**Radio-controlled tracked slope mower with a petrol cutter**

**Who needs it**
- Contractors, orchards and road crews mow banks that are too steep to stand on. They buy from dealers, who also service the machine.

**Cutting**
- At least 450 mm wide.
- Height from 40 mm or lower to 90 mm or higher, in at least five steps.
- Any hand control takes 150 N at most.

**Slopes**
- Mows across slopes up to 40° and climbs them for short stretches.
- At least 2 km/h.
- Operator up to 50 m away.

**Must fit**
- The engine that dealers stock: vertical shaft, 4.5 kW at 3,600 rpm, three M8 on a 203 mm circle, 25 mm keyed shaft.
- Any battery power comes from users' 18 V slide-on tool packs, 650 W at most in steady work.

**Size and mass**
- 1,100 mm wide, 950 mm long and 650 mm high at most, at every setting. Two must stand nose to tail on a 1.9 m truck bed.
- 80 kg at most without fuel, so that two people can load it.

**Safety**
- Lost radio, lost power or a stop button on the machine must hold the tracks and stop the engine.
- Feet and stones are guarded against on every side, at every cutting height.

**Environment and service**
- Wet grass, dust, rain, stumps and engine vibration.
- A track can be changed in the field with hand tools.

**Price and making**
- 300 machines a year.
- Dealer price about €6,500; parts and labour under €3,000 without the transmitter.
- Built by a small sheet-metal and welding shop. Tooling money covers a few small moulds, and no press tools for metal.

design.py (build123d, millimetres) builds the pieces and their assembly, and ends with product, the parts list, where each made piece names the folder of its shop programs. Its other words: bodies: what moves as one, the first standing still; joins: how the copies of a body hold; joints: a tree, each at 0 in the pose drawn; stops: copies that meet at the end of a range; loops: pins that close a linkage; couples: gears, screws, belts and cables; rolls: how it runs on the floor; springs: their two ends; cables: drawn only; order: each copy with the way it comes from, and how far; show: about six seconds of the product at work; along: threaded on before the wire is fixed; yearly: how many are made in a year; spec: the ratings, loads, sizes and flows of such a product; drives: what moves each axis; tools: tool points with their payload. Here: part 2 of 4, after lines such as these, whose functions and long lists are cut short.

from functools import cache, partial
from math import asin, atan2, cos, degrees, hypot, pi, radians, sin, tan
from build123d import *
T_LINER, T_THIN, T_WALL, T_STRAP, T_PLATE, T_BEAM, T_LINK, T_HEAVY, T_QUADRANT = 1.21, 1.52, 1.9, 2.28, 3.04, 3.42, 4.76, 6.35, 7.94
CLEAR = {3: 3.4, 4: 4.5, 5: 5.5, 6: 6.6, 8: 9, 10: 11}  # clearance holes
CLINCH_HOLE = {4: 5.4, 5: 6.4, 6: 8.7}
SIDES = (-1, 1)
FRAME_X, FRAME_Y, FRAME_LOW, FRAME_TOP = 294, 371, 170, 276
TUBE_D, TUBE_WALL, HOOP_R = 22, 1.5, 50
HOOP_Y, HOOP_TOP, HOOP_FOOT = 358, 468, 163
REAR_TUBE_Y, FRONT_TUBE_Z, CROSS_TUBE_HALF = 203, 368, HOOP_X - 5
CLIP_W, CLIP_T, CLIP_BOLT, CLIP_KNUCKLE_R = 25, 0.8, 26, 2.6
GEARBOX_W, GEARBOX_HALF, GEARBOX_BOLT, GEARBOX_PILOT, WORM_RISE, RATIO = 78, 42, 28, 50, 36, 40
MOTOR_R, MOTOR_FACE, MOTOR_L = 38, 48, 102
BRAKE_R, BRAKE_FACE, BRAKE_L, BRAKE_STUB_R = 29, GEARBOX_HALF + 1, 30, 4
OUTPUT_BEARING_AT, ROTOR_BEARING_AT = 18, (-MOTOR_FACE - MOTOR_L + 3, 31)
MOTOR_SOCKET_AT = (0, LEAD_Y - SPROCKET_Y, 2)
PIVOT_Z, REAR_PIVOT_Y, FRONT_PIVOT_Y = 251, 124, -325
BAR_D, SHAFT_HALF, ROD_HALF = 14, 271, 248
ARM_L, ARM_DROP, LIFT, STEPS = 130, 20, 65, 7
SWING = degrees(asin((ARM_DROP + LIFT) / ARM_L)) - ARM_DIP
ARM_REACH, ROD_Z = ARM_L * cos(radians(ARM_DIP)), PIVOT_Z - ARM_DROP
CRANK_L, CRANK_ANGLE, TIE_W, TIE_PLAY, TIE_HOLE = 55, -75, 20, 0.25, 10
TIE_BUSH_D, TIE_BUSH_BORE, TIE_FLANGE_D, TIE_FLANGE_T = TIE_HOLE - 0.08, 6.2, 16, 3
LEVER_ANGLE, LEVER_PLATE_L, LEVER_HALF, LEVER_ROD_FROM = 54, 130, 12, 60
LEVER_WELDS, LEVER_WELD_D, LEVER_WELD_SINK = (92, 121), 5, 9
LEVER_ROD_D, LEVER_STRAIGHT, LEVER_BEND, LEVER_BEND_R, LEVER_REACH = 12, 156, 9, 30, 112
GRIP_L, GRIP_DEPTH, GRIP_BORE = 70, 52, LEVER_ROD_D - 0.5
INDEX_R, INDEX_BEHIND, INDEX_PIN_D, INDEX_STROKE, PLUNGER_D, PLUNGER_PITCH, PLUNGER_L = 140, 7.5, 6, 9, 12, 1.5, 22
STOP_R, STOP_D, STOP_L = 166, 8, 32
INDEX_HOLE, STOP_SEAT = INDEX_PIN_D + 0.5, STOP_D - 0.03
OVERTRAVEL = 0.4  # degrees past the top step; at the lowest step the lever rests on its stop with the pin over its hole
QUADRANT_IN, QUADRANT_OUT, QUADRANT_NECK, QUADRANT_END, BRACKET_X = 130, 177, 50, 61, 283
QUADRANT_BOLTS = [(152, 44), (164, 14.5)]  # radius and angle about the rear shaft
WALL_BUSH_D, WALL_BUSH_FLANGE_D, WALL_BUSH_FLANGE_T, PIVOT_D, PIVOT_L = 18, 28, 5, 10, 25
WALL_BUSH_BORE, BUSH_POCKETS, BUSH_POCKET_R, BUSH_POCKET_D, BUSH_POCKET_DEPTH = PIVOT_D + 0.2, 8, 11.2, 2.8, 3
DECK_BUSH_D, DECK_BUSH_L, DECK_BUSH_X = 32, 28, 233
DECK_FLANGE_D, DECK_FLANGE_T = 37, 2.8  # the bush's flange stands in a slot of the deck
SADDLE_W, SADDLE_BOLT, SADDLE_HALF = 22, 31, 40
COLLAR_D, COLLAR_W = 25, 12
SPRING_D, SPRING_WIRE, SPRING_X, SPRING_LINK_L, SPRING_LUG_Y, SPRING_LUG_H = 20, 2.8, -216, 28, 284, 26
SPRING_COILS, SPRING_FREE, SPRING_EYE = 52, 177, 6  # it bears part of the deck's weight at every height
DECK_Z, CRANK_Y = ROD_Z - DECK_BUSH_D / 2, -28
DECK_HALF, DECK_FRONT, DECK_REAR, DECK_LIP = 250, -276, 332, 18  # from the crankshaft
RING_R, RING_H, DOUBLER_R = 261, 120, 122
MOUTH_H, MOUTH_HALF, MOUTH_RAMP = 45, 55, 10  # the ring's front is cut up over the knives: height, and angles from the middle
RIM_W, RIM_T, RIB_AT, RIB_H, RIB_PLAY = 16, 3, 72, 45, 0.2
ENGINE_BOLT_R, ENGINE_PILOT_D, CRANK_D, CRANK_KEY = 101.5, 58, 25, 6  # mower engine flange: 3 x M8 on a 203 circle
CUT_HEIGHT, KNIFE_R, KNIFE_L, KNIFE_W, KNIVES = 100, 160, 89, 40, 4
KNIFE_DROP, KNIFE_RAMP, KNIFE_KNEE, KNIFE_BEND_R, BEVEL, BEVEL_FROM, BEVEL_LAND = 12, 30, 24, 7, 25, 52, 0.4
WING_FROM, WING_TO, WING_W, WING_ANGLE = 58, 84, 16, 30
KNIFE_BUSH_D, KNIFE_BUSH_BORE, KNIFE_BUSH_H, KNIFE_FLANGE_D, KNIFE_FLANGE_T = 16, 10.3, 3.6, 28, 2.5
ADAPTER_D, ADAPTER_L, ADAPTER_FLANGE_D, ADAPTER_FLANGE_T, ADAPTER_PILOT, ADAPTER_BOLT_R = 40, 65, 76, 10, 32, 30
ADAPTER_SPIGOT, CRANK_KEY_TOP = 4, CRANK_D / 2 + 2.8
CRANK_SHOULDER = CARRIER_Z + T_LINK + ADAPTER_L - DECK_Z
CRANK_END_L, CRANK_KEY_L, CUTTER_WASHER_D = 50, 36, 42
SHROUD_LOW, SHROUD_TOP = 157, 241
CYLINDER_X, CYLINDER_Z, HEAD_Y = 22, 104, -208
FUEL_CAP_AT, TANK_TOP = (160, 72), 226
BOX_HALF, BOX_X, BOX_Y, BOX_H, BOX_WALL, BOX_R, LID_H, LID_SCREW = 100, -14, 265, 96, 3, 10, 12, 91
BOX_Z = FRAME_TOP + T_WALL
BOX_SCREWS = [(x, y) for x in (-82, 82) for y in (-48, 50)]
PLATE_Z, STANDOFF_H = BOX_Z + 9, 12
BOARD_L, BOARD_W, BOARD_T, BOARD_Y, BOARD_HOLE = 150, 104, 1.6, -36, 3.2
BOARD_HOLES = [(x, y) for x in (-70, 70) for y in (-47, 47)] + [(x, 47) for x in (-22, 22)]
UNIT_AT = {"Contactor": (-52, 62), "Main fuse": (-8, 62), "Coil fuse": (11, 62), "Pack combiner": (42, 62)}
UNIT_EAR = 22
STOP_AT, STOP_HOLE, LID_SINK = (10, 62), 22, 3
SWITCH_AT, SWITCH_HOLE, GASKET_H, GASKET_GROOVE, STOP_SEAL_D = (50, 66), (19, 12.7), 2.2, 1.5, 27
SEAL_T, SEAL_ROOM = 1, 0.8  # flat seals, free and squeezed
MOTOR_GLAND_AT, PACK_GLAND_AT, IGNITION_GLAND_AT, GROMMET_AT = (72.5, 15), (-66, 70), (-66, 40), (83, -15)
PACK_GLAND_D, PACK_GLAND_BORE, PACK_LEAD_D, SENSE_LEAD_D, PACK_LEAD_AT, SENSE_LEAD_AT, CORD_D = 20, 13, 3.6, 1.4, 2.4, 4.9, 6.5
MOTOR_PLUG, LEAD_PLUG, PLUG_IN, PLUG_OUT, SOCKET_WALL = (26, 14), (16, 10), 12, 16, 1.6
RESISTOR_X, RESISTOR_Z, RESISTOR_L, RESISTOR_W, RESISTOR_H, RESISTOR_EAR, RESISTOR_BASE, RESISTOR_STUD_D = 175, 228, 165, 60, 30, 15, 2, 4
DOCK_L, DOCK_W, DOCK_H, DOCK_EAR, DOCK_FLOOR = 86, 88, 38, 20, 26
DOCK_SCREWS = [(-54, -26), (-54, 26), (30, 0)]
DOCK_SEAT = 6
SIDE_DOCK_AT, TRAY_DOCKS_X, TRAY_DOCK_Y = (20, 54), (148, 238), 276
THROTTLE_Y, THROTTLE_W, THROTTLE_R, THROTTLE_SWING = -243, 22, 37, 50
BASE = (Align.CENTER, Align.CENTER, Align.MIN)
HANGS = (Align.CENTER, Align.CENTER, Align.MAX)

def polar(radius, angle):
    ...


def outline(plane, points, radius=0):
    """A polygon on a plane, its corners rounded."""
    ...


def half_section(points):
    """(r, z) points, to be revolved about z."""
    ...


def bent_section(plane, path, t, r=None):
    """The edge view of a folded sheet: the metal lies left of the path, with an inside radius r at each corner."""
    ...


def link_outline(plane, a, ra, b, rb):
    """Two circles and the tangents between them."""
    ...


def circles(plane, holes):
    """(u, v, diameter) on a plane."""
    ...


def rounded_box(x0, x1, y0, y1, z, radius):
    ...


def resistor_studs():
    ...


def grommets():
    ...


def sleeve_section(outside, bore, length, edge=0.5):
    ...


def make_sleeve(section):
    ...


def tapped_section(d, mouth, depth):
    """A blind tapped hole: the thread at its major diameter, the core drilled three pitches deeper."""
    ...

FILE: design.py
def make_motor_rotor():
    """Armature, commutator and worm on one shaft; the worm's thread is not drawn."""
    back, (near, far) = -MOTOR_FACE - MOTOR_L, ROTOR_BEARING_AT
    with BuildPart() as rotor:
        revolve(half_section([(0, near + 0.5), (4.98, near + 0.5), (4.98, near + 8.1), (6.5, near + 8.1), (6.5, back + 14), (11.3, back + 14), (11.3, back + 27), (26.5, back + 32),
                              (26.5, -MOTOR_FACE - 8), (6, -MOTOR_FACE - 3), (6, -16), (7, -15), (7, 15), (6.5, 16), (6.5, far - 0.1), (4.98, far - 0.1), (4.98, far + 7.5),
                              (BRAKE_STUB_R, far + 7.5), (BRAKE_STUB_R, BRAKE_FACE + 14), (0, BRAKE_FACE + 14)]), Axis.Z)
    return rotor.part


def make_motor_brake():
    """Spring-applied, on the worm's free end; disc, springs and coil are not drawn."""
    bore, end = BRAKE_STUB_R + 0.1, BRAKE_FACE + BRAKE_L
    return make_sleeve([(bore, BRAKE_FACE), (BRAKE_R, BRAKE_FACE), (BRAKE_R, end - 3), (BRAKE_R - 3, end), (0, end), (0, BRAKE_FACE + 16), (bore, BRAKE_FACE + 16)])


def keyed_outline(size, grow, z):
    """A plug's section: one corner is cut off, so that it fits one way round."""
    u, v = size[0] / 2 + grow, size[1] / 2 + grow
    return outline(Plane.XY.offset(z), [(-u, -v), (u - 3, -v), (u, 3 - v), (u, v), (-u, v)], 1)


def make_plug(size):
    """z = 0 is its socket's mouth; its contacts and seal are not drawn."""
    face = size[1] / 2
    with BuildPart() as plug:
        extrude(keyed_outline(size, 0, -PLUG_IN), PLUG_IN + PLUG_OUT)
        chamfer(plug.faces().sort_by(Axis.Z)[0].edges(), 0.6)
        extrude(outline(Plane.YZ, [(face, -8), (face + 0.6, -4), (face, -4)]), 3, both=True)  # its latch
    return plug.part


def socket_hollow(size):
    with BuildPart() as hollow:
        extrude(keyed_outline(size, 0.1, 0), -PLUG_IN)
        with Locations((0, size[1] / 2, -6.1)):
            Box(7, 2 * SOCKET_WALL + 1, 4.4)
    return hollow.part


def make_socket(size):
    with BuildPart() as socket:
        Box(size[0] + 2 * SOCKET_WALL, size[1] + 2 * SOCKET_WALL, PLUG_IN + 3, align=HANGS)
        add(socket_hollow(size), mode=Mode.SUBTRACT)
    return socket.part


def make_ignition_relay():
    """Stands on the engine's pad, its relay beside the socket for its lead; its short wires to the ignition coil and the block are not drawn."""
    with BuildPart() as relay:
        add(make_socket(LEAD_PLUG))
        extrude(outline(Plane.XY, [(9, -11), (25, -11), (25, 11), (9, 11)], 2), -PLUG_IN - 3)
    return relay.part


def make_motor_socket():
    """The gearmotor's terminal box, on the gearbox's rear face; it opens upward behind the brake."""
    half, rear = MOTOR_PLUG[0] / 2 + 4, MOTOR_PLUG[1] / 2 + SOCKET_WALL
    with BuildPart() as socket:
        extrude(rounded_box(-half, half, GEARBOX_HALF - MOTOR_SOCKET_AT[1], rear, 0, 2), -24)
        add(socket_hollow(MOTOR_PLUG), mode=Mode.SUBTRACT)
    return socket.part


def make_ring(outside, bore, length):
    with BuildPart() as ring:
        Cylinder(outside / 2, length, align=BASE)
        if bore:
            Cylinder(bore / 2, length, align=BASE, mode=Mode.SUBTRACT)
    return ring.part


def make_key(size, length):
    """DIN 6885 A: it lies along z on the seat x = 0."""
    with BuildPart() as key:
        with BuildSketch(Plane.YZ):
            SlotOverall(length, size, rotation=90)
        extrude(amount=size)
    return key.part


# ---------------------------------------------------------------- deck lift

BAR_TAP = 18  # M8, both ends


def make_cross_bar(half):
    with BuildPart() as bar:
        Cylinder(BAR_D / 2, 2 * half)
        for end in SIDES:
            revolve(tapped_section(8, end * half, -end * BAR_TAP), Axis.Z, mode=Mode.SUBTRACT)
    return bar.part


def make_lift_shaft():
    return make_cross_bar(SHAFT_HALF)


def make_deck_rod():
    return make_cross_bar(ROD_HALF)


def make_link(length, root_r, tip_r, tip_hole, t):
    """Welded on a lift shaft at its origin."""
    with BuildPart() as link:
        extrude(link_outline(Plane.XY, (0, 0), root_r, (length, 0), tip_r), t)
        extrude(circles(Plane.XY, [(0, 0, BAR_D + 0.2), (length, 0, tip_hole)]), t, mode=Mode.SUBTRACT)
    return link.part


def make_lift_arm():
    return make_link(ARM_L, 17, 14, 8.3, T_BEAM)


def make_front_crank():
    return make_link(CRANK_L, 16, 11, TIE_HOLE, T_HEAVY)


def make_lever_blank():
    """Lever and rear crank in one; x runs up the lever. The rod is welded along it and through two countersunk holes, and an ear takes the plunger."""
    crank, plunger, top = polar(CRANK_L, CRANK_ANGLE - LEVER_ANGLE), polar(INDEX_R, -INDEX_BEHIND), LEVER_PLATE_L - LEVER_HALF
    with BuildPart() as lever:
        extrude(link_outline(Plane.XY, (0, 0), 18, (top, 0), LEVER_HALF), T_HEAVY)
        extrude(rounded_box(top - 20, LEVER_PLATE_L, -LEVER_HALF, LEVER_HALF, 0, 3), T_HEAVY)
        extrude(link_outline(Plane.XY, (top - 8, -2), LEVER_HALF - 2, plunger, PLUNGER_D - 1), T_HEAVY)
        extrude(link_outline(Plane.XY, (0, 0), 16, crank, 11), T_HEAVY)
        holes = [(0, 0, BAR_D + 0.2), (*crank, TIE_HOLE), (*plunger, PLUNGER_D)] + [(x, 0, LEVER_WELD_D) for x in LEVER_WELDS]
        extrude(circles(Plane.XY, holes), T_HEAVY, mode=Mode.SUBTRACT)
    return lever.part


def make_lever_plate():
    with BuildPart() as lever:
        add(make_lever_blank())
        with Locations(*[(x, 0) for x in LEVER_WELDS]):
            Cone(LEVER_WELD_SINK / 2, LEVER_WELD_D / 2, (LEVER_WELD_SINK - LEVER_WELD_D) / 2, align=BASE, mode=Mode.SUBTRACT)
    return lever.part


def lever_rod_tip():
    """The end of the rod's axis: (up the lever, inward)."""
    return Vector(LEVER_STRAIGHT, LEVER_BEND_R) + polar(LEVER_BEND_R, LEVER_BEND - 90) + polar(LEVER_REACH, LEVER_BEND)


def make_lever_rod():
    tip = lever_rod_tip()
    with BuildPart() as rod:
        with BuildLine(Plane.XZ) as path:
            FilletPolyline((0, 0), (LEVER_STRAIGHT + LEVER_BEND_R * tan(radians(LEVER_BEND / 2)), 0), (tip.X, tip.Y), radius=LEVER_BEND_R)
        with BuildSketch(Plane.YZ):
            Circle(LEVER_ROD_D / 2)
        sweep(path=path.line)
        chamfer([e for f in rod.faces().filter_by(GeomType.PLANE) for e in f.edges()], 0.5)
    return rod.part


def make_grip():
    with BuildPart() as grip:
        with BuildSketch(Plane.XZ):
            with BuildLine():
                Polyline((0, GRIP_L), (0, GRIP_DEPTH), (GRIP_BORE / 2, GRIP_DEPTH), (GRIP_BORE / 2, 0), (8.5, 0), (12, GRIP_L - 12))
                RadiusArc((12, GRIP_L - 12), (0, GRIP_L), -12)
            make_face()
        revolve(axis=Axis.Z)
    return grip.part


def make_tie_bar():
    """Keeps the two lift shafts in step."""
    span = REAR_PIVOT_Y - FRONT_PIVOT_Y
    with BuildPart() as bar:
        extrude(link_outline(Plane.XY, (0, 0), TIE_W / 2, (span, 0), TIE_W / 2), T_HEAVY)
        extrude(circles(Plane.XY, [(0, 0, 6), (span, 0, 6)]), T_HEAVY, mode=Mode.SUBTRACT)
    return bar.part


def tie_bush_section():
    """z = 0 is the flange's underside; the screw clamps the bush to the tie bar, and the crank turns on it."""
    r, flange, bore, end = TIE_BUSH_D / 2, TIE_FLANGE_D / 2, TIE_BUSH_BORE / 2, -T_HEAVY - 2 * TIE_PLAY
    return [(bore, end), (r - 0.3, end), (r, end + 0.3), (r, 0), (flange, 0), (flange, TIE_FLANGE_T - 0.5), (flange - 0.5, TIE_FLANGE_T), (bore, TIE_FLANGE_T)]


def make_tie_bush():
    with BuildPart() as bush:
        revolve(half_section(tie_bush_section()), Axis.Z)
    return bush.part


def stop_pins():
    beside = degrees(asin((LEVER_ROD_D + STOP_D) / 2 / STOP_R))
    return [polar(STOP_R, LEVER_ANGLE + OVERTRAVEL + beside), polar(STOP_R, LEVER_ANGLE - SWING - beside)]


def index_holes():
    return [polar(INDEX_R, LEVER_ANGLE - INDEX_BEHIND - SWING * k / (STEPS - 1)) for k in range(STEPS)]


def make_quadrant():
    """Its origin is the rear shaft's axis."""
    foot = FRAME_TOP - PIVOT_Z + 1
    with BuildPart() as quadrant:
        with BuildSketch() as band:
            Circle(QUADRANT_OUT)
            Circle(QUADRANT_IN, mode=Mode.SUBTRACT)
            Polygon((foot, foot), (2 * QUADRANT_OUT, foot), polar(2 * QUADRANT_OUT, QUADRANT_END), polar(STOP_R - 10, QUADRANT_END), polar(QUADRANT_IN - 1, QUADRANT_NECK),
                    align=None, mode=Mode.INTERSECT)
            fillet(band.vertices(), 4)
        extrude(amount=T_QUADRANT)
        holes = [(x, y, INDEX_HOLE) for x, y in index_holes()] + [(*polar(*bolt), 6) for bolt in QUADRANT_BOLTS] + [(x, y, STOP_SEAT) for x, y in stop_pins()]
        extrude(circles(Plane.XY, holes), T_QUADRANT, mode=Mode.SUBTRACT)
    return quadrant.part


def make_plunger_body():
    """Spring index plunger; z runs inward from its nose, which is flush with the lever."""
    with BuildPart() as body:
        Cylinder(PLUNGER_D / 2, PLUNGER_L, align=BASE)
        extrude(hexagon(14, PLUNGER_L - 5), 5)
        revolve(half_section([(0, 0), (3.05, 0), (3.05, 7), (4.5, 7), (4.5, 9 + INDEX_STROKE), (3.05, 9 + INDEX_STROKE), (3.05, PLUNGER_L), (0, PLUNGER_L)]), Axis.Z, mode=Mode.SUBTRACT)
    return body.part


def make_plunger_pin():
    """It enters the quadrant by 7.6, so that the grip must be pushed aside with 200 N to spring it out."""
    r, tip = INDEX_PIN_D / 2, 0.4 - INDEX_STROKE
    with BuildPart() as pin:
        revolve(half_section([(0, tip), (r - 0.6, tip), (r, tip + 0.6), (r, 7), (4.4, 7), (4.4, 9), (r, 9), (r, PLUNGER_L), (5, PLUNGER_L), (5, PLUNGER_L + 4),
                              (9, PLUNGER_L + 6), (9, PLUNGER_L + 10), (8, PLUNGER_L + 11), (0, PLUNGER_L + 11)]), Axis.Z)
    return pin.part


def wall_bush_section(stock=0):
    """z runs outward from the wall's outer face; the pivot screw's head lies in the counterbore. stock: what the moulding leaves for the drill."""
    r, flange, bore = WALL_BUSH_D / 2, WALL_BUSH_FLANGE_D / 2, WALL_BUSH_BORE / 2
    nose, seat, top = SHAFT_HALF - FRAME_X + 0.3, SHAFT_HALF + PIVOT_L - FRAME_X - 0.4, WALL_BUSH_FLANGE_T
    return [(bore - stock / 2, nose), (r - 1.2, nose), (r - 0.4, nose + 0.8), (r, 0), (flange, 0), (flange - 0.1, top - 0.6), (flange - 0.7, top), (8.5, top), (8.4, seat), (bore - stock, seat)]


def make_wall_bush(stock=0):
    r = BUSH_POCKET_D / 2
    with BuildPart() as bush:
        revolve(half_section(wall_bush_section(stock)), Axis.Z)
        with Locations((0, 0, WALL_BUSH_FLANGE_T)):
            with PolarLocations(BUSH_POCKET_R, BUSH_POCKETS):
                Cone(r - 0.1, r, BUSH_POCKET_DEPTH, align=HANGS, mode=Mode.SUBTRACT)
    return bush.part


def deck_bush_section():
    r, flange, bore = DECK_BUSH_D / 2, DECK_FLANGE_D / 2, BAR_D / 2 + 0.1
    return [(bore, 0), (flange - 0.5, 0), (flange, 0.5), (flange, DECK_FLANGE_T), (r, DECK_FLANGE_T), (r, DECK_BUSH_L - 1), (r - 1, DECK_BUSH_L), (bore, DECK_BUSH_L)]


def make_deck_bush():
    return make_sleeve(deck_bush_section())


def make_saddle():
    """Holds a deck bush down; its origin is on the deck under the rod."""
    r, t = DECK_BUSH_D / 2, T_THIN
    with BuildPart() as saddle:
        extrude(bent_section(Plane.YZ, [(r, r), (r, 0), (SADDLE_HALF, 0)], t), SADDLE_W / 2, both=True)
        mirror(about=Plane.XZ)
        with BuildSketch(Plane.YZ):
            with Locations((0, r)):
                Circle(r + t)
                Circle(r, mode=Mode.SUBTRACT)
                Rectangle(4 * r, 2 * r, align=(Align.CENTER, Align.MIN), mode=Mode.INTERSECT)
        extrude(amount=SADDLE_W / 2, both=True)
        extrude(circles(Plane.XY, [(0, k * SADDLE_BOLT, CLEAR[6]) for k in SIDES]), t, mode=Mode.SUBTRACT)
    return saddle.part


def make_collar():
    """DIN 705 A, its set screw along x."""
    with BuildPart() as collar:
        add(make_sleeve(sleeve_section(COLLAR_D, BAR_D + 0.04, COLLAR_W)))
        extrude(circles(Plane.YZ, [(0, COLLAR_W / 2, 6)]), COLLAR_D, mode=Mode.SUBTRACT)
    return collar.part


def make_spring_link():
    with BuildPart() as link:
        extrude(link_outline(Plane.XY, (0, 0), 9, (SPRING_LINK_L, 0), 7), T_STRAP / 2, both=True)
        extrude(circles(Plane.XY, [(0, 0, CLEAR[6]), (SPRING_LINK_L, 0, SPRING_EYE)]), T_STRAP, both=True, mode=Mode.SUBTRACT)
    return link.part


def make_spring_lug():
    """Welded upright on the deck, edge on to the spring's pull."""
    with BuildPart() as lug:
        extrude(link_outline(Plane.YZ, (0, 0), 9, (0, SPRING_LUG_H), 6.5), T_PLATE / 2, both=True)
        split(bisect_by=Plane.XY)
        extrude(circles(Plane.YZ, [(0, SPRING_LUG_H, SPRING_EYE)]), T_PLATE, both=True, mode=Mode.SUBTRACT)
    return lug.part


SPRING_HANGS = Vector(SPRING_X, REAR_TUBE_Y, HOOP_TOP)
SPRING_LUG_EYE = Vector(SPRING_X, SPRING_LUG_Y, DECK_Z + SPRING_LUG_H)
SPRING_WAY, HOOK_SEAT = (SPRING_HANGS - SPRING_LUG_EYE).normalized(), (SPRING_EYE - SPRING_WIRE) / 2  # each hook bears on the near side of its eye
SPRING_FOOT, SPRING_TOP = SPRING_LUG_EYE + SPRING_WAY * HOOK_SEAT, SPRING_HANGS - SPRING_WAY * (CLIP_BOLT + SPRING_LINK_L + HOOK_SEAT)
SPRING_L = round((SPRING_TOP - SPRING_FOOT).length)


def make_spring():
    return make_ring(SPRING_D, SPRING_D - 2 * SPRING_WIRE, SPRING_L)


# ---------------------------------------------------------------- deck and cutter
# The origin of the deck's pieces and of the engine is the crankshaft's axis at the deck's top face.

def engine_bolts():
    return [polar(ENGINE_BOLT_R, 90 + 120 * k) for k in range(3)]


def engine_holes():
    return [(0, 0, ENGINE_PILOT_D + 0.4)] + [(x, y, CLEAR[8]) for x, y in engine_bolts()]


def saddle_places():
    return [(side * DECK_BUSH_X, y + ARM_REACH) for y in (REAR_PIVOT_Y, FRONT_PIVOT_Y) for side in SIDES]


def make_deck_plate():
    with BuildPart() as plate:
        extrude(bent_section(Plane.YZ, [(DECK_REAR, -DECK_LIP), (DECK_REAR, 0), (DECK_FRONT, 0), (DECK_FRONT, -DECK_LIP)], T_WALL), DECK_HALF, both=True)
        Cylinder(RING_R + 4, T_WALL, align=HANGS)
        holes = engine_holes() + [(x, y - CRANK_Y + k * SADDLE_BOLT, CLINCH_HOLE[6]) for x, y in saddle_places() for k in SIDES]
        extrude(circles(Plane.XY, holes), -T_WALL, mode=Mode.SUBTRACT)
        flange_x = DECK_BUSH_X - DECK_BUSH_L / 2 + DECK_FLANGE_T / 2
        with BuildSketch():
            with Locations(*[(flange_x * x / DECK_BUSH_X, y - CRANK_Y) for x, y in saddle_places()]):
                SlotOverall(24, DECK_FLANGE_T + 0.5, rotation=90)
        extrude(amount=-T_WALL, mode=Mode.SUBTRACT)
    return plate.part


def make_deck_doubler():
    with BuildPart() as doubler:
        Cylinder(DOUBLER_R, T_WALL, align=HANGS)
        extrude(circles(Plane.XY, engine_holes()), -T_WALL, mode=Mode.SUBTRACT)
    return doubler.part


def mouth_edge():
    """The ring's lower edge round the mouth: degrees from the mouth's middle, and height."""
    return [(-MOUTH_HALF - MOUTH_RAMP, 0), (-MOUTH_HALF, MOUTH_H), (MOUTH_HALF, MOUTH_H), (MOUTH_HALF + MOUTH_RAMP, 0)]


def make_deck_ring():
    """Grass enters upright by the mouth in front. At the sides and the rear, where the operator stands, the ring reaches below the knives; the chopped cuttings drop out under it."""
    inner, outer, (foot, head) = RING_R - 1, RING_R + T_WALL + 1, mouth_edge()[:2]
    ramp = [(foot[0] + MOUTH_RAMP * k / 4, MOUTH_H * k / 4) for k in range(5)]
    with BuildPart() as mouth:
        revolve(outline(Plane.XZ.rotated((0, 0, head[0])), [(inner, -1), (outer, -1), (outer, MOUTH_H), (inner, MOUTH_H)]), Axis.Z, 2 * MOUTH_HALF)
        for side in SIDES:
            loft([outline(Plane.XZ.rotated((0, 0, side * turn)), [(inner, -1), (outer, -1), (outer, z), (inner, z)]) for turn, z in ramp])
    with BuildPart() as ring:
        add(make_ring(2 * (RING_R + T_WALL), 2 * RING_R, RING_H))
        with Locations(Rot(0, 0, -90)):
            add(mouth.part, mode=Mode.SUBTRACT)
    return ring.part


def make_deck_rim():
    """A flat bar rolled on edge round the ring, level with the mouth's lip: it takes the push of a stump."""
    bore = 2 * (RING_R + T_WALL)
    return make_ring(bore + 2 * RIM_W, bore, RIM_T)


def make_deck_rib():
    """Four are slotted together, two of them upside down, and carry the engine's bolts out to the ring; both edges clear the doubler."""
    half, relief = (RING_R ** 2 - (RIB_AT + T_WALL / 2) ** 2) ** 0.5 - 0.05, (DOUBLER_R ** 2 - (RIB_AT - T_WALL / 2) ** 2) ** 0.5 + 2
    with BuildPart() as rib:
        with BuildSketch(Plane.XZ):
            Rectangle(2 * half, RIB_H)
            with GridLocations(0, RIB_H, 1, 2):
                Rectangle(2 * relief, 2 * T_WALL, mode=Mode.SUBTRACT)
            with Locations(*[(k * RIB_AT, -RIB_PLAY / 2) for k in SIDES]):
                Rectangle(T_WALL + RIB_PLAY, RIB_H, align=(Align.CENTER, Align.MIN), mode=Mode.SUBTRACT)
        extrude(amount=T_WALL / 2, both=True)
    return rib.part


def adapter_section():
    """z runs up from the face that the carrier bears on."""
    bore, r, flange, pilot = CRANK_D / 2, ADAPTER_D / 2, ADAPTER_FLANGE_D / 2, ADAPTER_PILOT / 2
    return [(bore, -ADAPTER_SPIGOT), (pilot - 0.5, -ADAPTER_SPIGOT), (pilot, 0.5 - ADAPTER_SPIGOT), (pilot, 0), (flange - 0.5, 0), (flange, 0.5), (flange, ADAPTER_FLANGE_T - 0.5), (flange - 0.5, ADAPTER_FLANGE_T),
            (r + 2, ADAPTER_FLANGE_T), (r, ADAPTER_FLANGE_T + 2), (r, ADAPTER_L - 1), (r - 1, ADAPTER_L), (bore + 0.8, ADAPTER_L), (bore, ADAPTER_L - 0.8)]


def adapter_bolts():
    return [polar(ADAPTER_BOLT_R, 90 * k) for k in SIDES]


def make_blade_adapter():
    with BuildPart() as adapter:
        revolve(half_section(adapter_section()), Axis.Z)
        Box(CRANK_KEY_TOP, CRANK_KEY, 3 * ADAPTER_L, align=(Align.MIN, Align.CENTER, Align.CENTER), mode=Mode.SUBTRACT)  # DIN 6885 keyway
        extrude(circles(Plane.XY, [(x, y, 8) for x, y in adapter_bolts()]), ADAPTER_FLANGE_T, mode=Mode.SUBTRACT)
    return adapter.part


def knife_pivots():
    return [polar(KNIFE_R, 360 / KNIVES * k) for k in range(KNIVES)]


def make_carrier():
    with BuildPart() as carrier:
        with BuildSketch() as cross:
            for turn in (0, 90):
                SlotCenterToCenter(2 * KNIFE_R, KNIFE_W, rotation=turn)
            fillet([v for v in cross.vertices() if Vector(v).length < KNIFE_W], 60)
        extrude(amount=T_LINK)
        holes = [(0, 0, ADAPTER_PILOT + 0.2)] + [(x, y, CLEAR[8]) for x, y in adapter_bolts()] + [(x, y, 10) for x, y in knife_pivots()]
        extrude(circles(Plane.XY, holes), T_LINK, mode=Mode.SUBTRACT)
    return carrier.part


def make_cutter_washer():
    """Hardened: it bridges the carrier's bore under the centre bolt's 28 kN."""
    return make_ring(CUTTER_WASHER_D, 10, T_HEAVY)


def make_knife_blank():
    """Cranked down, so that the pivot bolt's head rides above the cut; the wing behind lifts the grass and throws the cuttings. Its origin is the pivot, on the underside."""
    ramp_end = KNIFE_KNEE + KNIFE_DROP / tan(radians(KNIFE_RAMP))
    with BuildPart() as knife:
        path = [(0, 0), (KNIFE_KNEE, 0), (ramp_end, -KNIFE_DROP), (KNIFE_L, -KNIFE_DROP)]
        extrude(bent_section(Plane.XZ, path, T_PLATE, KNIFE_BEND_R), KNIFE_W / 2, both=True)
        knee = Vector(KNIFE_W / 2 + T_PLATE, -KNIFE_DROP)
        wing = [(0, -KNIFE_DROP), knee, knee + polar(WING_W, WING_ANGLE)]
        extrude(bent_section(Plane.YZ.offset(WING_FROM), wing, T_PLATE, KNIFE_BEND_R), WING_TO - WING_FROM, dir=(1, 0, 0))
        Cylinder(KNIFE_W / 2, T_PLATE, align=BASE)
        extrude(circles(Plane.XY, [(0, 0, KNIFE_BUSH_D + 0.4)]), T_PLATE, mode=Mode.SUBTRACT)
    return knife.part


def make_knife():
    """The edge toward -y leads, and is bevelled."""
    edge, land, run = -KNIFE_W / 2, BEVEL_LAND - KNIFE_DROP, T_PLATE / tan(radians(BEVEL))
    with BuildPart() as knife:
        add(make_knife_blank())
        wedge = [(edge, land), (edge, land + T_PLATE), (edge + run, land + T_PLATE)]
        extrude(outline(Plane.YZ.offset(BEVEL_FROM), wedge), KNIFE_L, dir=(1, 0, 0), mode=Mode.SUBTRACT)
    return knife.part


def knife_bush_section():
    r, flange, bore = KNIFE_BUSH_D / 2, KNIFE_FLANGE_D / 2, KNIFE_BUSH_BORE / 2
    return [(bore, -KNIFE_FLANGE_T), (flange - 0.5, -KNIFE_FLANGE_T), (flange, 0.5 - KNIFE_FLANGE_T), (flange, 0), (r, 0), (r, KNIFE_BUSH_H - 0.3), (r - 0.3, KNIFE_BUSH_H), (bore, KNIFE_BUSH_H)]


def make_knife_bush():
    with BuildPart() as bush:
        revolve(half_section(knife_bush_section()), Axis.Z)
    return bush.part


# ---------------------------------------------------------------- engine, bought whole

FILLER_AT, FILLER_TOP, FILLER_LEAN = (-112, 14), 66, 38
MUFFLER = (-122, -48, -208, -104, 44, 138)  # x, y and z of the guard's faces
EXHAUST_AT = (-153, 106)
STARTER_FOOT_R, STARTER_TOP_R, STARTER_H, CORD_ANGLE, STARTER_SCREWS = 89, 69, 39, 126, (-90, 30, 150)
HOSE_D, HOSE_X, HOSE_Y, HOSE_ENDS = 6, (-88, -104), -44, (38, 122)
BOWL_AT, BOWL_TOP = (100, -188), CYLINDER_Z - 27
IGNITION_PAD = Plane((*polar(96, 45), 128), x_dir=(*polar(1, 135), 0), z_dir=(*polar(1, 45), 0))


def front_plane(y):
    """Seen from the front: x and z as they are, extruding forward."""
    return Plane.XZ.offset(-y)


def make_engine_block():
    with BuildPart() as block:
        revolve(half_section([(0, -6), (ENGINE_PILOT_D / 2, -6), (ENGINE_PILOT_D / 2, 0), (112, 0), (112, 8), (92, 10), (94, 56), (101, 56), (101, 66), (95, 66), (95, 112),
                              (97, 112), (97, 116), (95, 116), (95, 146), (104, 150), (104, SHROUD_LOW), (0, SHROUD_LOW)]), Axis.Z)
        extrude(circles(Plane.XY, [(x, y, 24) for x, y in engine_bolts()]), 32)
        extrude(circles(Plane.XY.offset(48), [(*polar(97, a), 20) for a in (20, 70, 115, 150, 188, 215, 335)]), 96)
        extrude(circles(Plane.XY, [(*FILLER_AT, 46)]), FILLER_TOP)
        extrude(outline(Plane.YZ.offset(FILLER_AT[0]), [(2, 6), (26, 6), (26, 50), (2, 50)], 5), -26)
        extrude(circles(Plane.YZ.offset(HOSE_X[0]), [(HOSE_Y, z, HOSE_D + 4) for z in HOSE_ENDS]), 14)
        extrude(outline(IGNITION_PAD, [(-12, -9), (12, -9), (12, 9), (-12, 9)], 2), -6)
        extrude(circles(front_plane(-50), [(CYLINDER_X, CYLINDER_Z, 74)]), 130)
        fin = [(CYLINDER_X + 56 * u, CYLINDER_Z + 49 * v) for u, v in ((-1, -1), (1, -1), (1, 1), (-1, 1))]
        extrude([outline(front_plane(-114 - 9 * k), fin, 14).face() for k in range(7)], 3)
        with BuildSketch(front_plane(-176)):
            with Locations((CYLINDER_X - 6, CYLINDER_Z)):
                RectangleRounded(116, 96, 10)
        extrude(amount=-176 - HEAD_Y)
        extrude(circles(Plane.YZ, [(-191, CYLINDER_Z, 26)]), MUFFLER[1] - 6)
        extrude(circles(Plane.YZ, [(-191, CYLINDER_Z, 22)]), 84)
        extrude(circles(Plane.XY, [(0, 0, 30.1)]), SHROUD_LOW, both=True, mode=Mode.SUBTRACT)
        extrude(circles(Plane.XY.offset(16), [(0, 0, 164)]), 124, mode=Mode.SUBTRACT)
        extrude(circles(Plane.XY, [(x, y, 8) for x, y in engine_bolts()]), 26, mode=Mode.SUBTRACT)
    return block.part


CRANK_END = CRANK_SHOULDER - CRANK_END_L
CRANK_KEY_AT = CRANK_SHOULDER - CRANK_END_L / 2
UNF_D, UNF_PITCH = 9.525, 1.058  # 3/8-24 UNF


def make_crankshaft():
    """With its webs and finned flywheel; piston and valve gear are not drawn."""
    r, wheel = CRANK_D / 2 - 0.01, SHROUD_LOW + 0.2
    with BuildPart() as crank:
        revolve(half_section([(UNF_D / 2, CRANK_END), (r - 1, CRANK_END), (r, CRANK_END + 1), (r, CRANK_SHOULDER), (15, CRANK_SHOULDER), (15, 16.2), (24, 16.2), (24, 70), (54, 70),
                              (54, 88), (18, 88), (18, 120), (54, 120), (54, 138), (15, 138), (15, wheel), (22, wheel), (22, wheel + 6), (82, wheel + 6), (82, wheel + 36),
                              (30, wheel + 36), (30, wheel + 76), (0, wheel + 76), (0, CRANK_END + 32), (UNF_D / 2, CRANK_END + 32)]), Axis.Z)
        with Locations((0, 0, wheel + 36)):
            with PolarLocations(64, 14):
                Box(32, 2.5, 24, align=BASE)
        with Locations((CRANK_D / 2 - 3.5, 0, CRANK_KEY_AT)):
            add(make_key(CRANK_KEY, CRANK_KEY_L), mode=Mode.SUBTRACT)
    return crank.part


SHROUD_PLAN = [(-96, -210), (96, -210), (118, 106), (-118, 106)]
SHROUD_ROWS = [(110, 238, 1), (60, 239, 2), (10, 239.5, 4), (-40, 239.5, 8), (-90, 238.5, 16), (-134, 232, 23), (-172, 215, 23), (-196, 196, 18), (-213, 175, 11)]  # y, height of the crown, and its fall to the sides
PANEL_HALF, PANEL_DEPTHS = 47, (3, 3, 3, 3, 3.5, 3.5, 3, -1, -3)


def shroud_section(y, crown, fall, half=122):
    with BuildSketch(front_plane(y)) as section:
        with BuildLine():
            top = ThreePointArc((-half, crown - fall), (0, crown), (half, crown - fall))
            Polyline(top @ 1, (half, SHROUD_LOW - 10), (-half, SHROUD_LOW - 10), top @ 0)
        make_face()
    return section.sketch


def make_engine_shroud():
    with BuildPart() as panel:
        extrude(rounded_box(-PANEL_HALF, PANEL_HALF, -208, 0, SHROUD_TOP + 4, 4), SHROUD_TOP - SHROUD_LOW - 10, dir=(0, 0, -1))
        loft([shroud_section(y, crown - depth, fall) for (y, crown, fall), depth in zip(SHROUD_ROWS, PANEL_DEPTHS)], mode=Mode.SUBTRACT)
    with BuildPart() as shroud:
        with BuildSketch(Plane.XY.offset(SHROUD_LOW)) as plan:
            Polygon(*SHROUD_PLAN, align=None)
            fillet(plan.vertices().group_by(Axis.Y)[0], 26)
            fillet(plan.vertices().group_by(Axis.Y)[-1], 14)
        extrude(amount=SHROUD_TOP)
        loft([shroud_section(*row) for row in SHROUD_ROWS], mode=Mode.INTERSECT)
        fillet(shroud.faces().filter_by(GeomType.BSPLINE).edges(), 9)
        add(panel.part, mode=Mode.SUBTRACT)
        extrude(circles(Plane.XY.offset(SHROUD_TOP), [(0, 0, 208)]), -22)
        extrude(outline(front_plane(-190), [(-28, SHROUD_LOW - 4), (84, SHROUD_LOW - 4), (84, SHROUD_LOW + 9), (-28, SHROUD_LOW + 9)], 3), 25)
        extrude(circles(Plane.XY.offset(SHROUD_LOW), [(0, 0, 196)]), 68, mode=Mode.SUBTRACT)
        extrude(circles(Plane.XY.offset(SHROUD_LOW), [(0, 0, 150)]), SHROUD_TOP, mode=Mode.SUBTRACT)
        extrude(rounded_box(-76, 76, -176, -40, SHROUD_LOW, 20), 36, mode=Mode.SUBTRACT)
    return shroud.part


def make_recoil_starter():
    """Its origin is the middle of the shroud's top. The cone is pressed in at each screw."""
    foot, top, h = STARTER_FOOT_R, STARTER_TOP_R, STARTER_H
    dents = [polar(foot - 1, angle) for angle in STARTER_SCREWS]
    with BuildPart() as hollow:
        revolve(half_section([(0, 0), (foot - 3, 0), (top - 3, h - 5), (0, h - 4)]), Axis.Z)
        extrude(circles(Plane.XY, [(x, y, 30) for x, y in dents]), h, mode=Mode.SUBTRACT)
    with BuildPart() as starter:
        revolve(half_section([(0, 0), (103, 0), (103, 2), (101, 4), (foot, 4), (top + 3, h - 6), (top, h - 3), (top - 5, h - 1.5), (43, h - 1), (42, h + 0.5), (32, h + 0.5),
                              (31, h - 0.5), (0, h - 0.5)]), Axis.Z)
        extrude(circles(Plane.XY.offset(4), [(x, y, 26) for x, y in dents]), h, mode=Mode.SUBTRACT)
        add(hollow.part, mode=Mode.SUBTRACT)
        slots = [screw + 60 + 7 * k for screw in STARTER_SCREWS for k in range(-6, 7)]
        with Locations(*[Rot(0, 0, angle) * Pos(foot - 7, 0, 18.5) for angle in slots if abs(angle - CORD_ANGLE) > 14]):
            Box(22, 4.4, 21, mode=Mode.SUBTRACT)
        with Locations((0, 0, h - 3)):
            with PolarLocations(55, 44):
                Box(17, 3, 8, mode=Mode.SUBTRACT)
        extrude(circles(cord_plane(top + 6), [(0, 0, 18)]), 22)
    return starter.part


def cord_plane(radius):
    return Plane((*polar(radius, CORD_ANGLE), 24), x_dir=(*polar(1, CORD_ANGLE + 90), 0), z_dir=(*polar(1, CORD_ANGLE), 0))


def make_starter_grip():
    with BuildPart() as grip:
        sections = []
        for radius, width, height in ((STARTER_TOP_R + 28, 15, 14), (116, 17, 15), (124, 34, 18), (130, 66, 21), (140, 70, 22), (145, 60, 14)):
            with BuildSketch(cord_plane(radius), mode=Mode.PRIVATE) as section:
                RectangleRounded(width, height, height / 2 - 1)
            sections.append(section.sketch)
        loft(sections, ruled=True)
        for side in SIDES:
            with BuildSketch(cord_plane(135) * Plane.YZ.offset(side * 22)):
                RectangleRounded(14, 11, 4)
            extrude(amount=side * 16, mode=Mode.SUBTRACT)
    return grip.part

def make_fuel_tank():
    """1.5 litres, wrapped round the air cleaner."""
    with BuildPart() as tank:
        extrude(outline(Plane.XY.offset(128), [(118, -8), (170, -8), (170, -142), (206, -142), (206, 112), (118, 112)], 14), TANK_TOP - 128 - 6)
        fillet(tank.faces().sort_by(Axis.Z)[-1].edges(), 7)
        loft([rounded_box(124 + k, 200 - k, 14 + 3 * k, 106 - k, z, 22) for k, z in ((0, TANK_TOP - 8), (3, TANK_TOP + 2), (7, TANK_TOP + 6))])
        extrude(circles(Plane.XY.offset(TANK_TOP), [(*FUEL_CAP_AT, 36)]), 14)
        extrude(rounded_box(105, 120, 10, 40, SHROUD_LOW - 6, 0), 6)
    return tank.part


def make_fuel_cap():
    with BuildPart() as cap:
        revolve(half_section([(0, 0), (27, 0), (27, 16), (25, 22), (20, 25), (0, 26)]), Axis.Z)
        with PolarLocations(30, 10):
            Cylinder(5, 16, align=BASE, mode=Mode.SUBTRACT)
    return cap.part


AIR_BOX = (113, 169, -186, -22)


def make_air_cleaner():
    x0, x1, y0, y1 = AIR_BOX
    middle = (x0 + x1) / 2
    with BuildPart() as cleaner:
        loft([rounded_box(x0 + k, x1 - k, y0 + 2 * k, y1 - k, z, 24 - k) for k, z in ((0, 150), (0, 158), (1.5, 208), (4, 217), (12, 222))], ruled=True)
        for y in (-110, -44):
            extrude(circles(Plane.XY.offset(221), [(middle, y, 18)]), 8)
            for side in SIDES:
                wing = Plane((middle, y, 0), x_dir=(side, -side, 0), z_dir=(-side, -side, 0))
                extrude(link_outline(wing, (2, 227), 4, (13, 231), 6.5), 3.5, both=True)
        with BuildLine(Plane.XZ.offset(166)) as elbow:
            FilletPolyline((middle - 8, 151), (middle - 8, CYLINDER_Z), (116, CYLINDER_Z), radius=14)
        with BuildSketch(Plane((middle - 8, -166, 151))):
            Circle(11)
        sweep(path=elbow.line)
    return cleaner.part


def make_carburettor():
    with BuildPart() as carburettor:
        extrude(rounded_box(84, 116, -204, -152, CYLINDER_Z - 15, 5), 32)
        extrude(circles(Plane.XY.offset(BOWL_TOP), [(*BOWL_AT, 38)]), CYLINDER_Z - 15 - BOWL_TOP)
        extrude(circles(Plane.XY.offset(CYLINDER_Z + 17), [(94, -194, 9), (107, -182, 7)]), 16)
    return carburettor.part


def make_float_bowl():
    """With its centre screw and drain screw; it hangs from z = 0."""
    with BuildPart() as bowl:
        Cylinder(16, 24, align=HANGS)
        fillet(bowl.faces().sort_by(Axis.Z)[0].edges(), 4)
        extrude(hexagon(10, -24), -5)
        extrude(circles(front_plane(-10), [(-6, -16, 7)]), 10)
        extrude(circles(front_plane(-20), [(-6, -16, 10)]), 4)
    return bowl.part


def make_breather_hose():
    (inner, outer), (low, high) = HOSE_X, HOSE_ENDS
    with BuildPart() as hose:
        with BuildLine(front_plane(HOSE_Y)) as path:
            FilletPolyline((inner, low), (outer, low), (outer, high), (inner, high), radius=12)
        sweep(circles(Plane.YZ.offset(inner), [(HOSE_Y, low, HOSE_D)]), path.line)
    return hose.part


def valve_cover_bolts():
    return [(CYLINDER_X + u * 40, CYLINDER_Z + v * 36) for u in SIDES for v in SIDES]


def make_valve_cover():
    def octagon(y, half_w, half_h, cut):
        corners = [(half_w, cut - half_h), (half_w, half_h - cut), (half_w - cut, half_h), (cut - half_w, half_h)]
        return outline(front_plane(y), [(CYLINDER_X + k * u, CYLINDER_Z + k * v) for k in (1, -1) for u, v in corners], 4)

    with BuildPart() as cover:
        extrude(octagon(HEAD_Y, 49, 45, 6), 2.5)
        loft([octagon(HEAD_Y - 2, 43, 42, 21), octagon(HEAD_Y - 18, 40, 39, 20), octagon(HEAD_Y - 23, 34, 33, 17)], ruled=True)
    return cover.part


def make_muffler():
    x0, x1, y0, y1, z0, z1 = MUFFLER
    with BuildPart() as muffler:
        extrude(rounded_box(x0 + 6, x1 - 6, y0 + 6, y1 - 8, z0 + 6, 8), z1 - z0 - 12)
        extrude(circles(Plane.YZ.offset(x0 + 7), [(*EXHAUST_AT, 22)]), -6)
        extrude(circles(Plane.YZ.offset(x0), [(*EXHAUST_AT, 18)]), 20, mode=Mode.SUBTRACT)
        extrude(circles(Plane.YZ.offset(x0 + 7), [(-124, 66, 10), (-186, 66, 10)]), -5.5)
    return muffler.part


def make_muffler_guard():
    x0, x1, y0, y1, z0, z1 = MUFFLER
    with BuildPart() as guard:
        extrude(rounded_box(x0, x1, y0, y1, z0, 6), z1 - z0)
        chamfer(guard.faces().sort_by(Axis.Z)[-1].edges(), 3)
        extrude(rounded_box(x0 + 1.5, x1 + 9, y0 + 1.5, y1 + 9, z0 - 1, 4.5), z1 - z0 - 2.5, mode=Mode.SUBTRACT)
        rows = (z0 + 24, z1 - 28)
        with BuildSketch(front_plane(y0)):
            with Locations(*[(x0 + 12 + 10.5 * k, z) for k in range(6) for z in rows]):
                SlotOverall(36, 5.5, rotation=90)
        extrude(amount=-3, mode=Mode.SUBTRACT)
        with BuildSketch(Plane.YZ.offset(x0)):
            with Locations(*[(y, z) for y in (y0 + 12 + 11 * k for k in range(8)) for z in rows if abs(y - EXHAUST_AT[0]) > 22 or z == rows[0]]):
                SlotOverall(36, 5.5, rotation=90)
            with Locations(EXHAUST_AT):
                Circle(17)
        extrude(amount=3, mode=Mode.SUBTRACT)
        with BuildSketch(Plane.XY.offset(z1)):
            with Locations(*[((x0 + x1) / 2, y0 + 13 + 11 * k) for k in range(8)]):
                SlotOverall(52, 5)
        extrude(amount=-4, mode=Mode.SUBTRACT)
    return guard.part


def make_oil_filler():
    """Tube and dipstick cap; its origin is the top of the sump's boss."""
    with BuildPart() as filler:
        Cylinder(15, 6, align=BASE)
        lean = Plane((0, -4, 10), x_dir=(1, 0, 0), z_dir=(-0.28, *polar(1, 90 - FILLER_LEAN + 12)))
        with Locations((0, -4, 10)):
            Sphere(9.9)
        extrude(circles(Plane(lean.origin, z_dir=lean.z_dir), [(0, 0, 23)]), 84)
        extrude(circles(Plane(lean.origin, z_dir=lean.z_dir).offset(80), [(0, 0, 30)]), 12)
    return filler.part


def make_flange_screw():
    """One of the engine's own screws; only its head is drawn."""
    with BuildPart() as head:
        Cylinder(6.5, 1.5, align=BASE)
        with BuildSketch():
            RegularPolygon(4.5, 6, major_radius=False)
        extrude(amount=6.5)
    return head.part


def make_plug_cap():
    with BuildPart() as cap:
        revolve(half_section([(0, 0), (7, 0), (7, 14), (5.5, 17), (5.5, 24), (0, 24)]), Axis.Z)
    return cap.part


# ---------------------------------------------------------------- throttle control, bought
# x points to the rear and y up; z runs inward from the hoop's side.

def make_throttle_housing():
    with BuildPart() as housing:
        extrude(link_outline(Plane.XY, (0, 0), THROTTLE_R, (86, -24), 9), THROTTLE_W)
        with BuildSketch(Plane.XY.offset(5)):
            Circle(THROTTLE_R + 4)
            Polygon((0, 0), polar(130, 2), polar(130, 90), align=None)
            Circle(7, mode=Mode.SUBTRACT)
        extrude(amount=THROTTLE_W - 10, mode=Mode.SUBTRACT)
        Box(56, 14, 2.5, align=HANGS)
        extrude(circles(Plane.XY, [(0, 0, 5)]), THROTTLE_W, both=True, mode=Mode.SUBTRACT)
        extrude(circles(Plane.YZ, [(0, -TUBE_D / 2, TUBE_D)]), THROTTLE_R, both=True, mode=Mode.SUBTRACT)
    return housing.part


def make_throttle_lever():
    """Its paddle is scooped for the thumb."""
    with BuildPart() as lever:
        with BuildSketch(Plane.XY.offset(5.05)):
            Circle(THROTTLE_R + 2)
            Polygon((10, 34), (36, 8), (72, 10), (84, 34), (50, 33), align=None)
            Circle(7.1, mode=Mode.SUBTRACT)
        extrude(amount=THROTTLE_W - 10.1)
        with BuildSketch(Plane.XZ.offset(-31)):
            add(link_outline(Plane.XY, (40, THROTTLE_W / 2), 4, (80, THROTTLE_W / 2), 10))
        extrude(amount=-12)
        with Locations((50, 36 + 150, THROTTLE_W / 2)):
            Sphere(150, rotation=(0, 90, 0), mode=Mode.SUBTRACT)
    return lever.part


# ---------------------------------------------------------------- electrics

def lid_screws():
    return [(u * LID_SCREW, v * LID_SCREW) for u in SIDES for v in SIDES]


def side_dock_screws():
    return [(SIDE_DOCK_AT[0] + u, SIDE_DOCK_AT[1] - v) for u, v in DOCK_SCREWS]


def make_box():
    """A stock enclosure, bought drilled. Screws through its wall and floor are bedded in sealant; it drains and breathes through the grommets in its floor."""
    inner = BOX_HALF - BOX_WALL
    with BuildPart() as box:
        extrude(rounded_box(-BOX_HALF, BOX_HALF, -BOX_HALF, BOX_HALF, 0, BOX_R), BOX_H)
        fillet(box.faces().sort_by(Axis.Z)[0].edges(), 2)
        extrude(rounded_box(-inner, inner, -inner, inner, BOX_WALL, BOX_R - BOX_WALL), BOX_H, mode=Mode.SUBTRACT)
        extrude(circles(Plane.XY.offset(BOX_WALL), [(x, y, 14) for x, y in lid_screws()]), BOX_H - BOX_WALL)
        extrude(circles(Plane.XY, [(x, y, 13) for x, y in BOX_SCREWS]), PLATE_Z - BOX_Z)
        extrude(circles(Plane.XY.offset(BOX_H), [(x, y, 4) for x, y in lid_screws()]), -14, mode=Mode.SUBTRACT)
        extrude(circles(Plane.XY, [(x, y, CLEAR[5]) for x, y in BOX_SCREWS] + [(x, y, 12) for x, y in grommets()]), PLATE_Z - BOX_Z, mode=Mode.SUBTRACT)
        extrude(circles(Plane.YZ.offset(-BOX_HALF), [(y, z, CLEAR[4]) for y, z in side_dock_screws()] + [(*MOTOR_GLAND_AT, 16)]), BOX_WALL, mode=Mode.SUBTRACT)
        extrude(circles(Plane.YZ.offset(inner), [(*MOTOR_GLAND_AT, 16), (*PACK_GLAND_AT, PACK_GLAND_D), (*IGNITION_GLAND_AT, 16)]), BOX_WALL, mode=Mode.SUBTRACT)
        with Locations((SWITCH_AT[0], BOX_HALF, SWITCH_AT[1])):
            Box(SWITCH_HOLE[0], 2 * BOX_WALL, SWITCH_HOLE[1], mode=Mode.SUBTRACT)
    return box.part


def make_lid_gasket():
    """Foam, drawn free; z = 0 is the floor of its groove in the lid."""
    with BuildPart() as gasket:
        for inset, mode in ((0.7, Mode.ADD), (BOX_WALL - 0.7, Mode.SUBTRACT)):
            half = BOX_HALF - inset
            extrude(rounded_box(-half, half, -half, half, 0, BOX_R - inset), -GASKET_H, mode=mode)
    return gasket.part


def make_lid():
    inner = BOX_HALF - BOX_WALL
    with BuildPart() as lid:
        extrude(rounded_box(-BOX_HALF, BOX_HALF, -BOX_HALF, BOX_HALF, 0, BOX_R), LID_H)
        fillet(lid.faces().sort_by(Axis.Z)[-1].edges(), 2)
        extrude(rounded_box(-inner, inner, -inner, inner, 0, BOX_R - BOX_WALL), LID_H - BOX_WALL, mode=Mode.SUBTRACT)
        extrude(circles(Plane.XY, [(x, y, 14) for x, y in lid_screws()]), LID_H - BOX_WALL)
        extrude(circles(Plane.XY, [(x, y, CLEAR[4]) for x, y in lid_screws()] + [(*STOP_AT, STOP_HOLE + 0.3)]), LID_H, mode=Mode.SUBTRACT)
        extrude(circles(Plane.XY.offset(LID_H), [(x, y, 9.5) for x, y in lid_screws()]), -LID_SINK, mode=Mode.SUBTRACT)
        with Locations((0, 0, GASKET_GROOVE)):
            add(make_lid_gasket(), mode=Mode.SUBTRACT)
    return lid.part


def unit_screws():
    return [(x, y + k * UNIT_EAR) for x, y in UNIT_AT.values() for k in SIDES]


def make_mounting_plate():
    """Carries the board and the power units inside the box."""
    with BuildPart() as plate:
        with BuildSketch() as plan:
            Rectangle(182, 182)
            chamfer(plan.vertices(), 15)
            with Locations(*[(side * (GROMMET_AT[0] + 6), GROMMET_AT[1]) for side in SIDES]):
                SlotOverall(32, 20, mode=Mode.SUBTRACT)
        extrude(amount=T_THIN)
        holes = [(x, y, CLEAR[5]) for x, y in BOX_SCREWS] + [(x, y, CLINCH_HOLE[4]) for x, y in unit_screws()] + [(x, BOARD_Y + y, 4.2) for x, y in BOARD_HOLES]
        extrude(circles(Plane.XY, holes), T_THIN, mode=Mode.SUBTRACT)
    return plate.part


def make_board():
    """Two current-limited motor bridges, brake chopper, brake switches, regulator, microcontroller and the ignition relay's switch."""
    with BuildPart() as board:
        extrude(rounded_box(-BOARD_L / 2, BOARD_L / 2, -BOARD_W / 2, BOARD_W / 2, 0, 0), BOARD_T)
        extrude(circles(Plane.XY, [(x, y, BOARD_HOLE) for x, y in BOARD_HOLES]), BOARD_T, mode=Mode.SUBTRACT)
    return board.part


def make_power_unit(width, height, studs):
    with BuildPart() as unit:
        extrude(rounded_box(-width / 2, width / 2, -15, 15, 0, 2), height)
        extrude(link_outline(Plane.XY, (0, -UNIT_EAR), 5, (0, UNIT_EAR), 5), 3)
        extrude(circles(Plane.XY.offset(height), [(x, y, 5) for x, y in studs]), 6)
        extrude(circles(Plane.XY, [(0, k * UNIT_EAR, CLEAR[4]) for k in SIDES]), 3, mode=Mode.SUBTRACT)
    return unit.part


UNIT_BODY = {"Contactor": (30, 28, [(8, 8), (8, -8), (-8, 8), (-8, -8)]), "Main fuse": (20, 14, [(0, 9), (0, -9)]), "Coil fuse": (12, 10, [(0, 9), (0, -9)]),
             "Pack combiner": (44, 18, [(11 * k - 16.5, y) for k in range(4) for y in (-8, 8)])}  # width, height and terminals


def make_brake_resistor():
    """Aluminium housed; it lies on z = 0 and takes what the motors generate downhill."""
    half_l, half_w = RESISTOR_L / 2, RESISTOR_W / 2
    with BuildPart() as resistor:
        extrude(rounded_box(-half_l, half_l, -half_w, half_w, 0, 3), RESISTOR_BASE)
        Box(RESISTOR_L - 2 * RESISTOR_EAR, RESISTOR_W, RESISTOR_H, align=BASE)
        extrude(circles(Plane.XY, [(x, 0, CLEAR[RESISTOR_STUD_D] + 0.5) for x in resistor_studs()]), RESISTOR_BASE, mode=Mode.SUBTRACT)
    return resistor.part


def make_receiver():
    with BuildPart() as receiver:
        extrude(rounded_box(-20, 20, -11, 11, 0, 2), 13)
        extrude(circles(Plane.YZ.offset(20), [(0, 7, 3)]), 31)
    return receiver.part


STOP_STROKE, STOP_NECK, STOP_DISC_T, STOP_BODY_L = 4, 11, 1.2, 38


def make_stop_body():
    """22 mm stop button with two breaking contacts and its yellow disc; z = 0 is the lid's top."""
    r, seal = STOP_HOLE / 2, STOP_SEAL_D / 2 + 0.4
    return make_sleeve([(0, -STOP_BODY_L), (r, -STOP_BODY_L), (r, SEAL_ROOM), (seal, SEAL_ROOM), (seal, 0), (30, 0), (30, STOP_DISC_T), (r, STOP_DISC_T), (r, STOP_NECK - 1),
                        (8.05, STOP_NECK - 1), (8.05, 6), (9.5, 6), (9.5, 4 - STOP_STROKE), (0, 4 - STOP_STROKE)])


def make_stop_bezel():
    r = STOP_HOLE / 2
    return make_sleeve([(r, STOP_DISC_T), (14, STOP_DISC_T), (13.5, STOP_NECK - 1), (12.5, STOP_NECK), (8.5, STOP_NECK), (8.5, STOP_NECK - 1), (r, STOP_NECK - 1)])


def make_stop_knob():
    cap = STOP_NECK + STOP_STROKE
    return make_sleeve([(0, 4), (9.4, 4), (9.4, 6), (8, 6), (8, cap), (18, cap), (20, cap + 2), (20, cap + 6), (17, cap + 9), (9, cap + 10.5), (0, cap + 11)])


DOCK_SLOT_W, DOCK_RAIL, DOCK_SLOT_END, LATCH_AT = 62, 4, -26, 40
CONTACT_X, CONTACT_Y, CONTACT_LOW = -4, {"plus": -17, "minus": 17, "thermistor": -9}, 15
DOCK_FUSE_AT, DOCK_FUSE_BLADE, DOCK_FUSE_PITCH = (31, -19, 11.5), 6, 9.2


def make_dock_contact():
    """A blade that the pack's spring contact grips; its lead is soldered on below."""
    with BuildPart() as blade:
        with Locations((0, 0, CONTACT_LOW)):
            Box(22, 1, DOCK_FLOOR + 9 - CONTACT_LOW, align=BASE)
    return blade.part


def make_dock_fuse():
    """A blade fuse, pushed in along -x."""
    with BuildPart() as fuse:
        Box(14, 19, 5, align=(Align.MIN, Align.CENTER, Align.CENTER))
        with GridLocations(0, DOCK_FUSE_PITCH, 1, 2):
            Box(DOCK_FUSE_BLADE, 5.2, 0.7, align=(Align.MAX, Align.CENTER, Align.CENTER))
    return fuse.part


def make_dock():
    """Takes an 18 V slide-on tool pack from +x; z = 0 is its mounting face."""
    half_l, half_w, cut = DOCK_L / 2, DOCK_W / 2, 12
    with BuildPart() as dock:
        plan = [(-half_l, cut - half_w), (cut - half_l, -half_w), (half_l - cut, -half_w), (half_l, cut - half_w)]
        extrude(outline(Plane.XY, plan + [(x, -y) for x, y in plan[::-1]], 5), DOCK_H)
        chamfer(dock.faces().sort_by(Axis.Z)[-1].edges(), 2.5)
        extrude(rounded_box(-half_l - DOCK_EAR, 0, 7 - half_w, half_w - 7, 0, 8), DOCK_SEAT)
        extrude(rounded_box(DOCK_SLOT_END, DOCK_L, -DOCK_SLOT_W / 2, DOCK_SLOT_W / 2, DOCK_FLOOR, 2), DOCK_H - DOCK_FLOOR - DOCK_RAIL, mode=Mode.SUBTRACT)
        extrude(rounded_box(DOCK_SLOT_END, DOCK_L, DOCK_RAIL - DOCK_SLOT_W / 2, DOCK_SLOT_W / 2 - DOCK_RAIL, DOCK_FLOOR, 2), DOCK_H, mode=Mode.SUBTRACT)
        extrude(circles(Plane.XY, [(x, y, CLEAR[4]) for x, y in DOCK_SCREWS]), DOCK_SEAT, mode=Mode.SUBTRACT)
        extrude(circles(Plane.XY.offset(DOCK_SEAT), [(*DOCK_SCREWS[-1], 10)]), DOCK_H, mode=Mode.SUBTRACT)
        extrude(rounded_box(LATCH_AT - 4, LATCH_AT, -11, 11, DOCK_FLOOR, 0), -2, mode=Mode.SUBTRACT)
        extrude(rounded_box(-38, 18, -30, 30, 0, 4), DOCK_FLOOR - 4, mode=Mode.SUBTRACT)
        extrude(rounded_box(0, DOCK_FUSE_AT[0] - 1, -30, -8, 0, 2), DOCK_FLOOR - 4, mode=Mode.SUBTRACT)
        with Locations(DOCK_FUSE_AT):
            add(make_dock_fuse(), mode=Mode.SUBTRACT)
        extrude(rounded_box(CONTACT_X - 5, CONTACT_X + 5, 0, half_w, 0, 0), 9, mode=Mode.SUBTRACT)  # lead exits at the side and at the closed end
        extrude(rounded_box(-half_l, 0, -5, 5, DOCK_SEAT + 1, 0), 6, mode=Mode.SUBTRACT)
        with Locations(*[(CONTACT_X, y) for y in CONTACT_Y.values()]):
            add(make_dock_contact(), mode=Mode.SUBTRACT)
    return dock.part


def make_dock_insert():
    with BuildPart() as block:
        extrude(outline(Plane.XY.offset(DOCK_FLOOR), [(-24, -22), (8, -22), (8, -10), (22, -10), (22, 20), (-24, 20)], 1), 4)
        with Locations(*[(CONTACT_X, y) for y in CONTACT_Y.values()]):
            add(make_dock_contact(), mode=Mode.SUBTRACT)
    return block.part


def make_dock_gauge():
    """Four charge lamps on the dock's closed end."""
    with BuildPart() as gauge:
        face = Plane.YZ.offset(-DOCK_L / 2)
        extrude(outline(face, [(-23, 19), (23, 19), (23, 30), (-23, 30)], 1.5), -0.8)
        with BuildSketch(face.offset(-0.8)):
            with Locations((0, 24.5)):
                with GridLocations(11, 0, 4, 1):
                    Rectangle(7, 7)
        extrude(amount=0.5, mode=Mode.SUBTRACT)
    return gauge.part


def make_pack():
    """18 V, 6 Ah, as it sits in a dock."""
    foot, neck = DOCK_SLOT_W / 2 - 0.3, DOCK_SLOT_W / 2 - DOCK_RAIL - 0.3
    with BuildPart() as pack:
        extrude(rounded_box(-38, 75, -37.5, 37.5, DOCK_H, 8), 48)
        fillet(pack.faces().sort_by(Axis.Z)[-1].edges(), 5)
        extrude(rounded_box(DOCK_SLOT_END, 60, -neck, neck, DOCK_FLOOR + 0.3, 3), DOCK_H - DOCK_FLOOR)
        extrude(rounded_box(DOCK_SLOT_END, 44, -foot, foot, DOCK_FLOOR + 0.3, 3), DOCK_H - DOCK_FLOOR - DOCK_RAIL - 0.3)
        extrude(rounded_box(-30, 22.3, -22.3, 22.3, DOCK_FLOOR, 0), 4.3, mode=Mode.SUBTRACT)
        with Locations(*[(CONTACT_X - 6, y, DOCK_FLOOR) for y in CONTACT_Y.values()]):
            Box(40, 1, 9.5, align=BASE, mode=Mode.SUBTRACT)
        extrude(outline(Plane.XZ, [(LATCH_AT, DOCK_FLOOR + 0.5), (LATCH_AT - 3.5, DOCK_FLOOR + 0.5), (LATCH_AT, DOCK_FLOOR - 0.6)]), 10, both=True)  # its sprung latch
    return pack.part
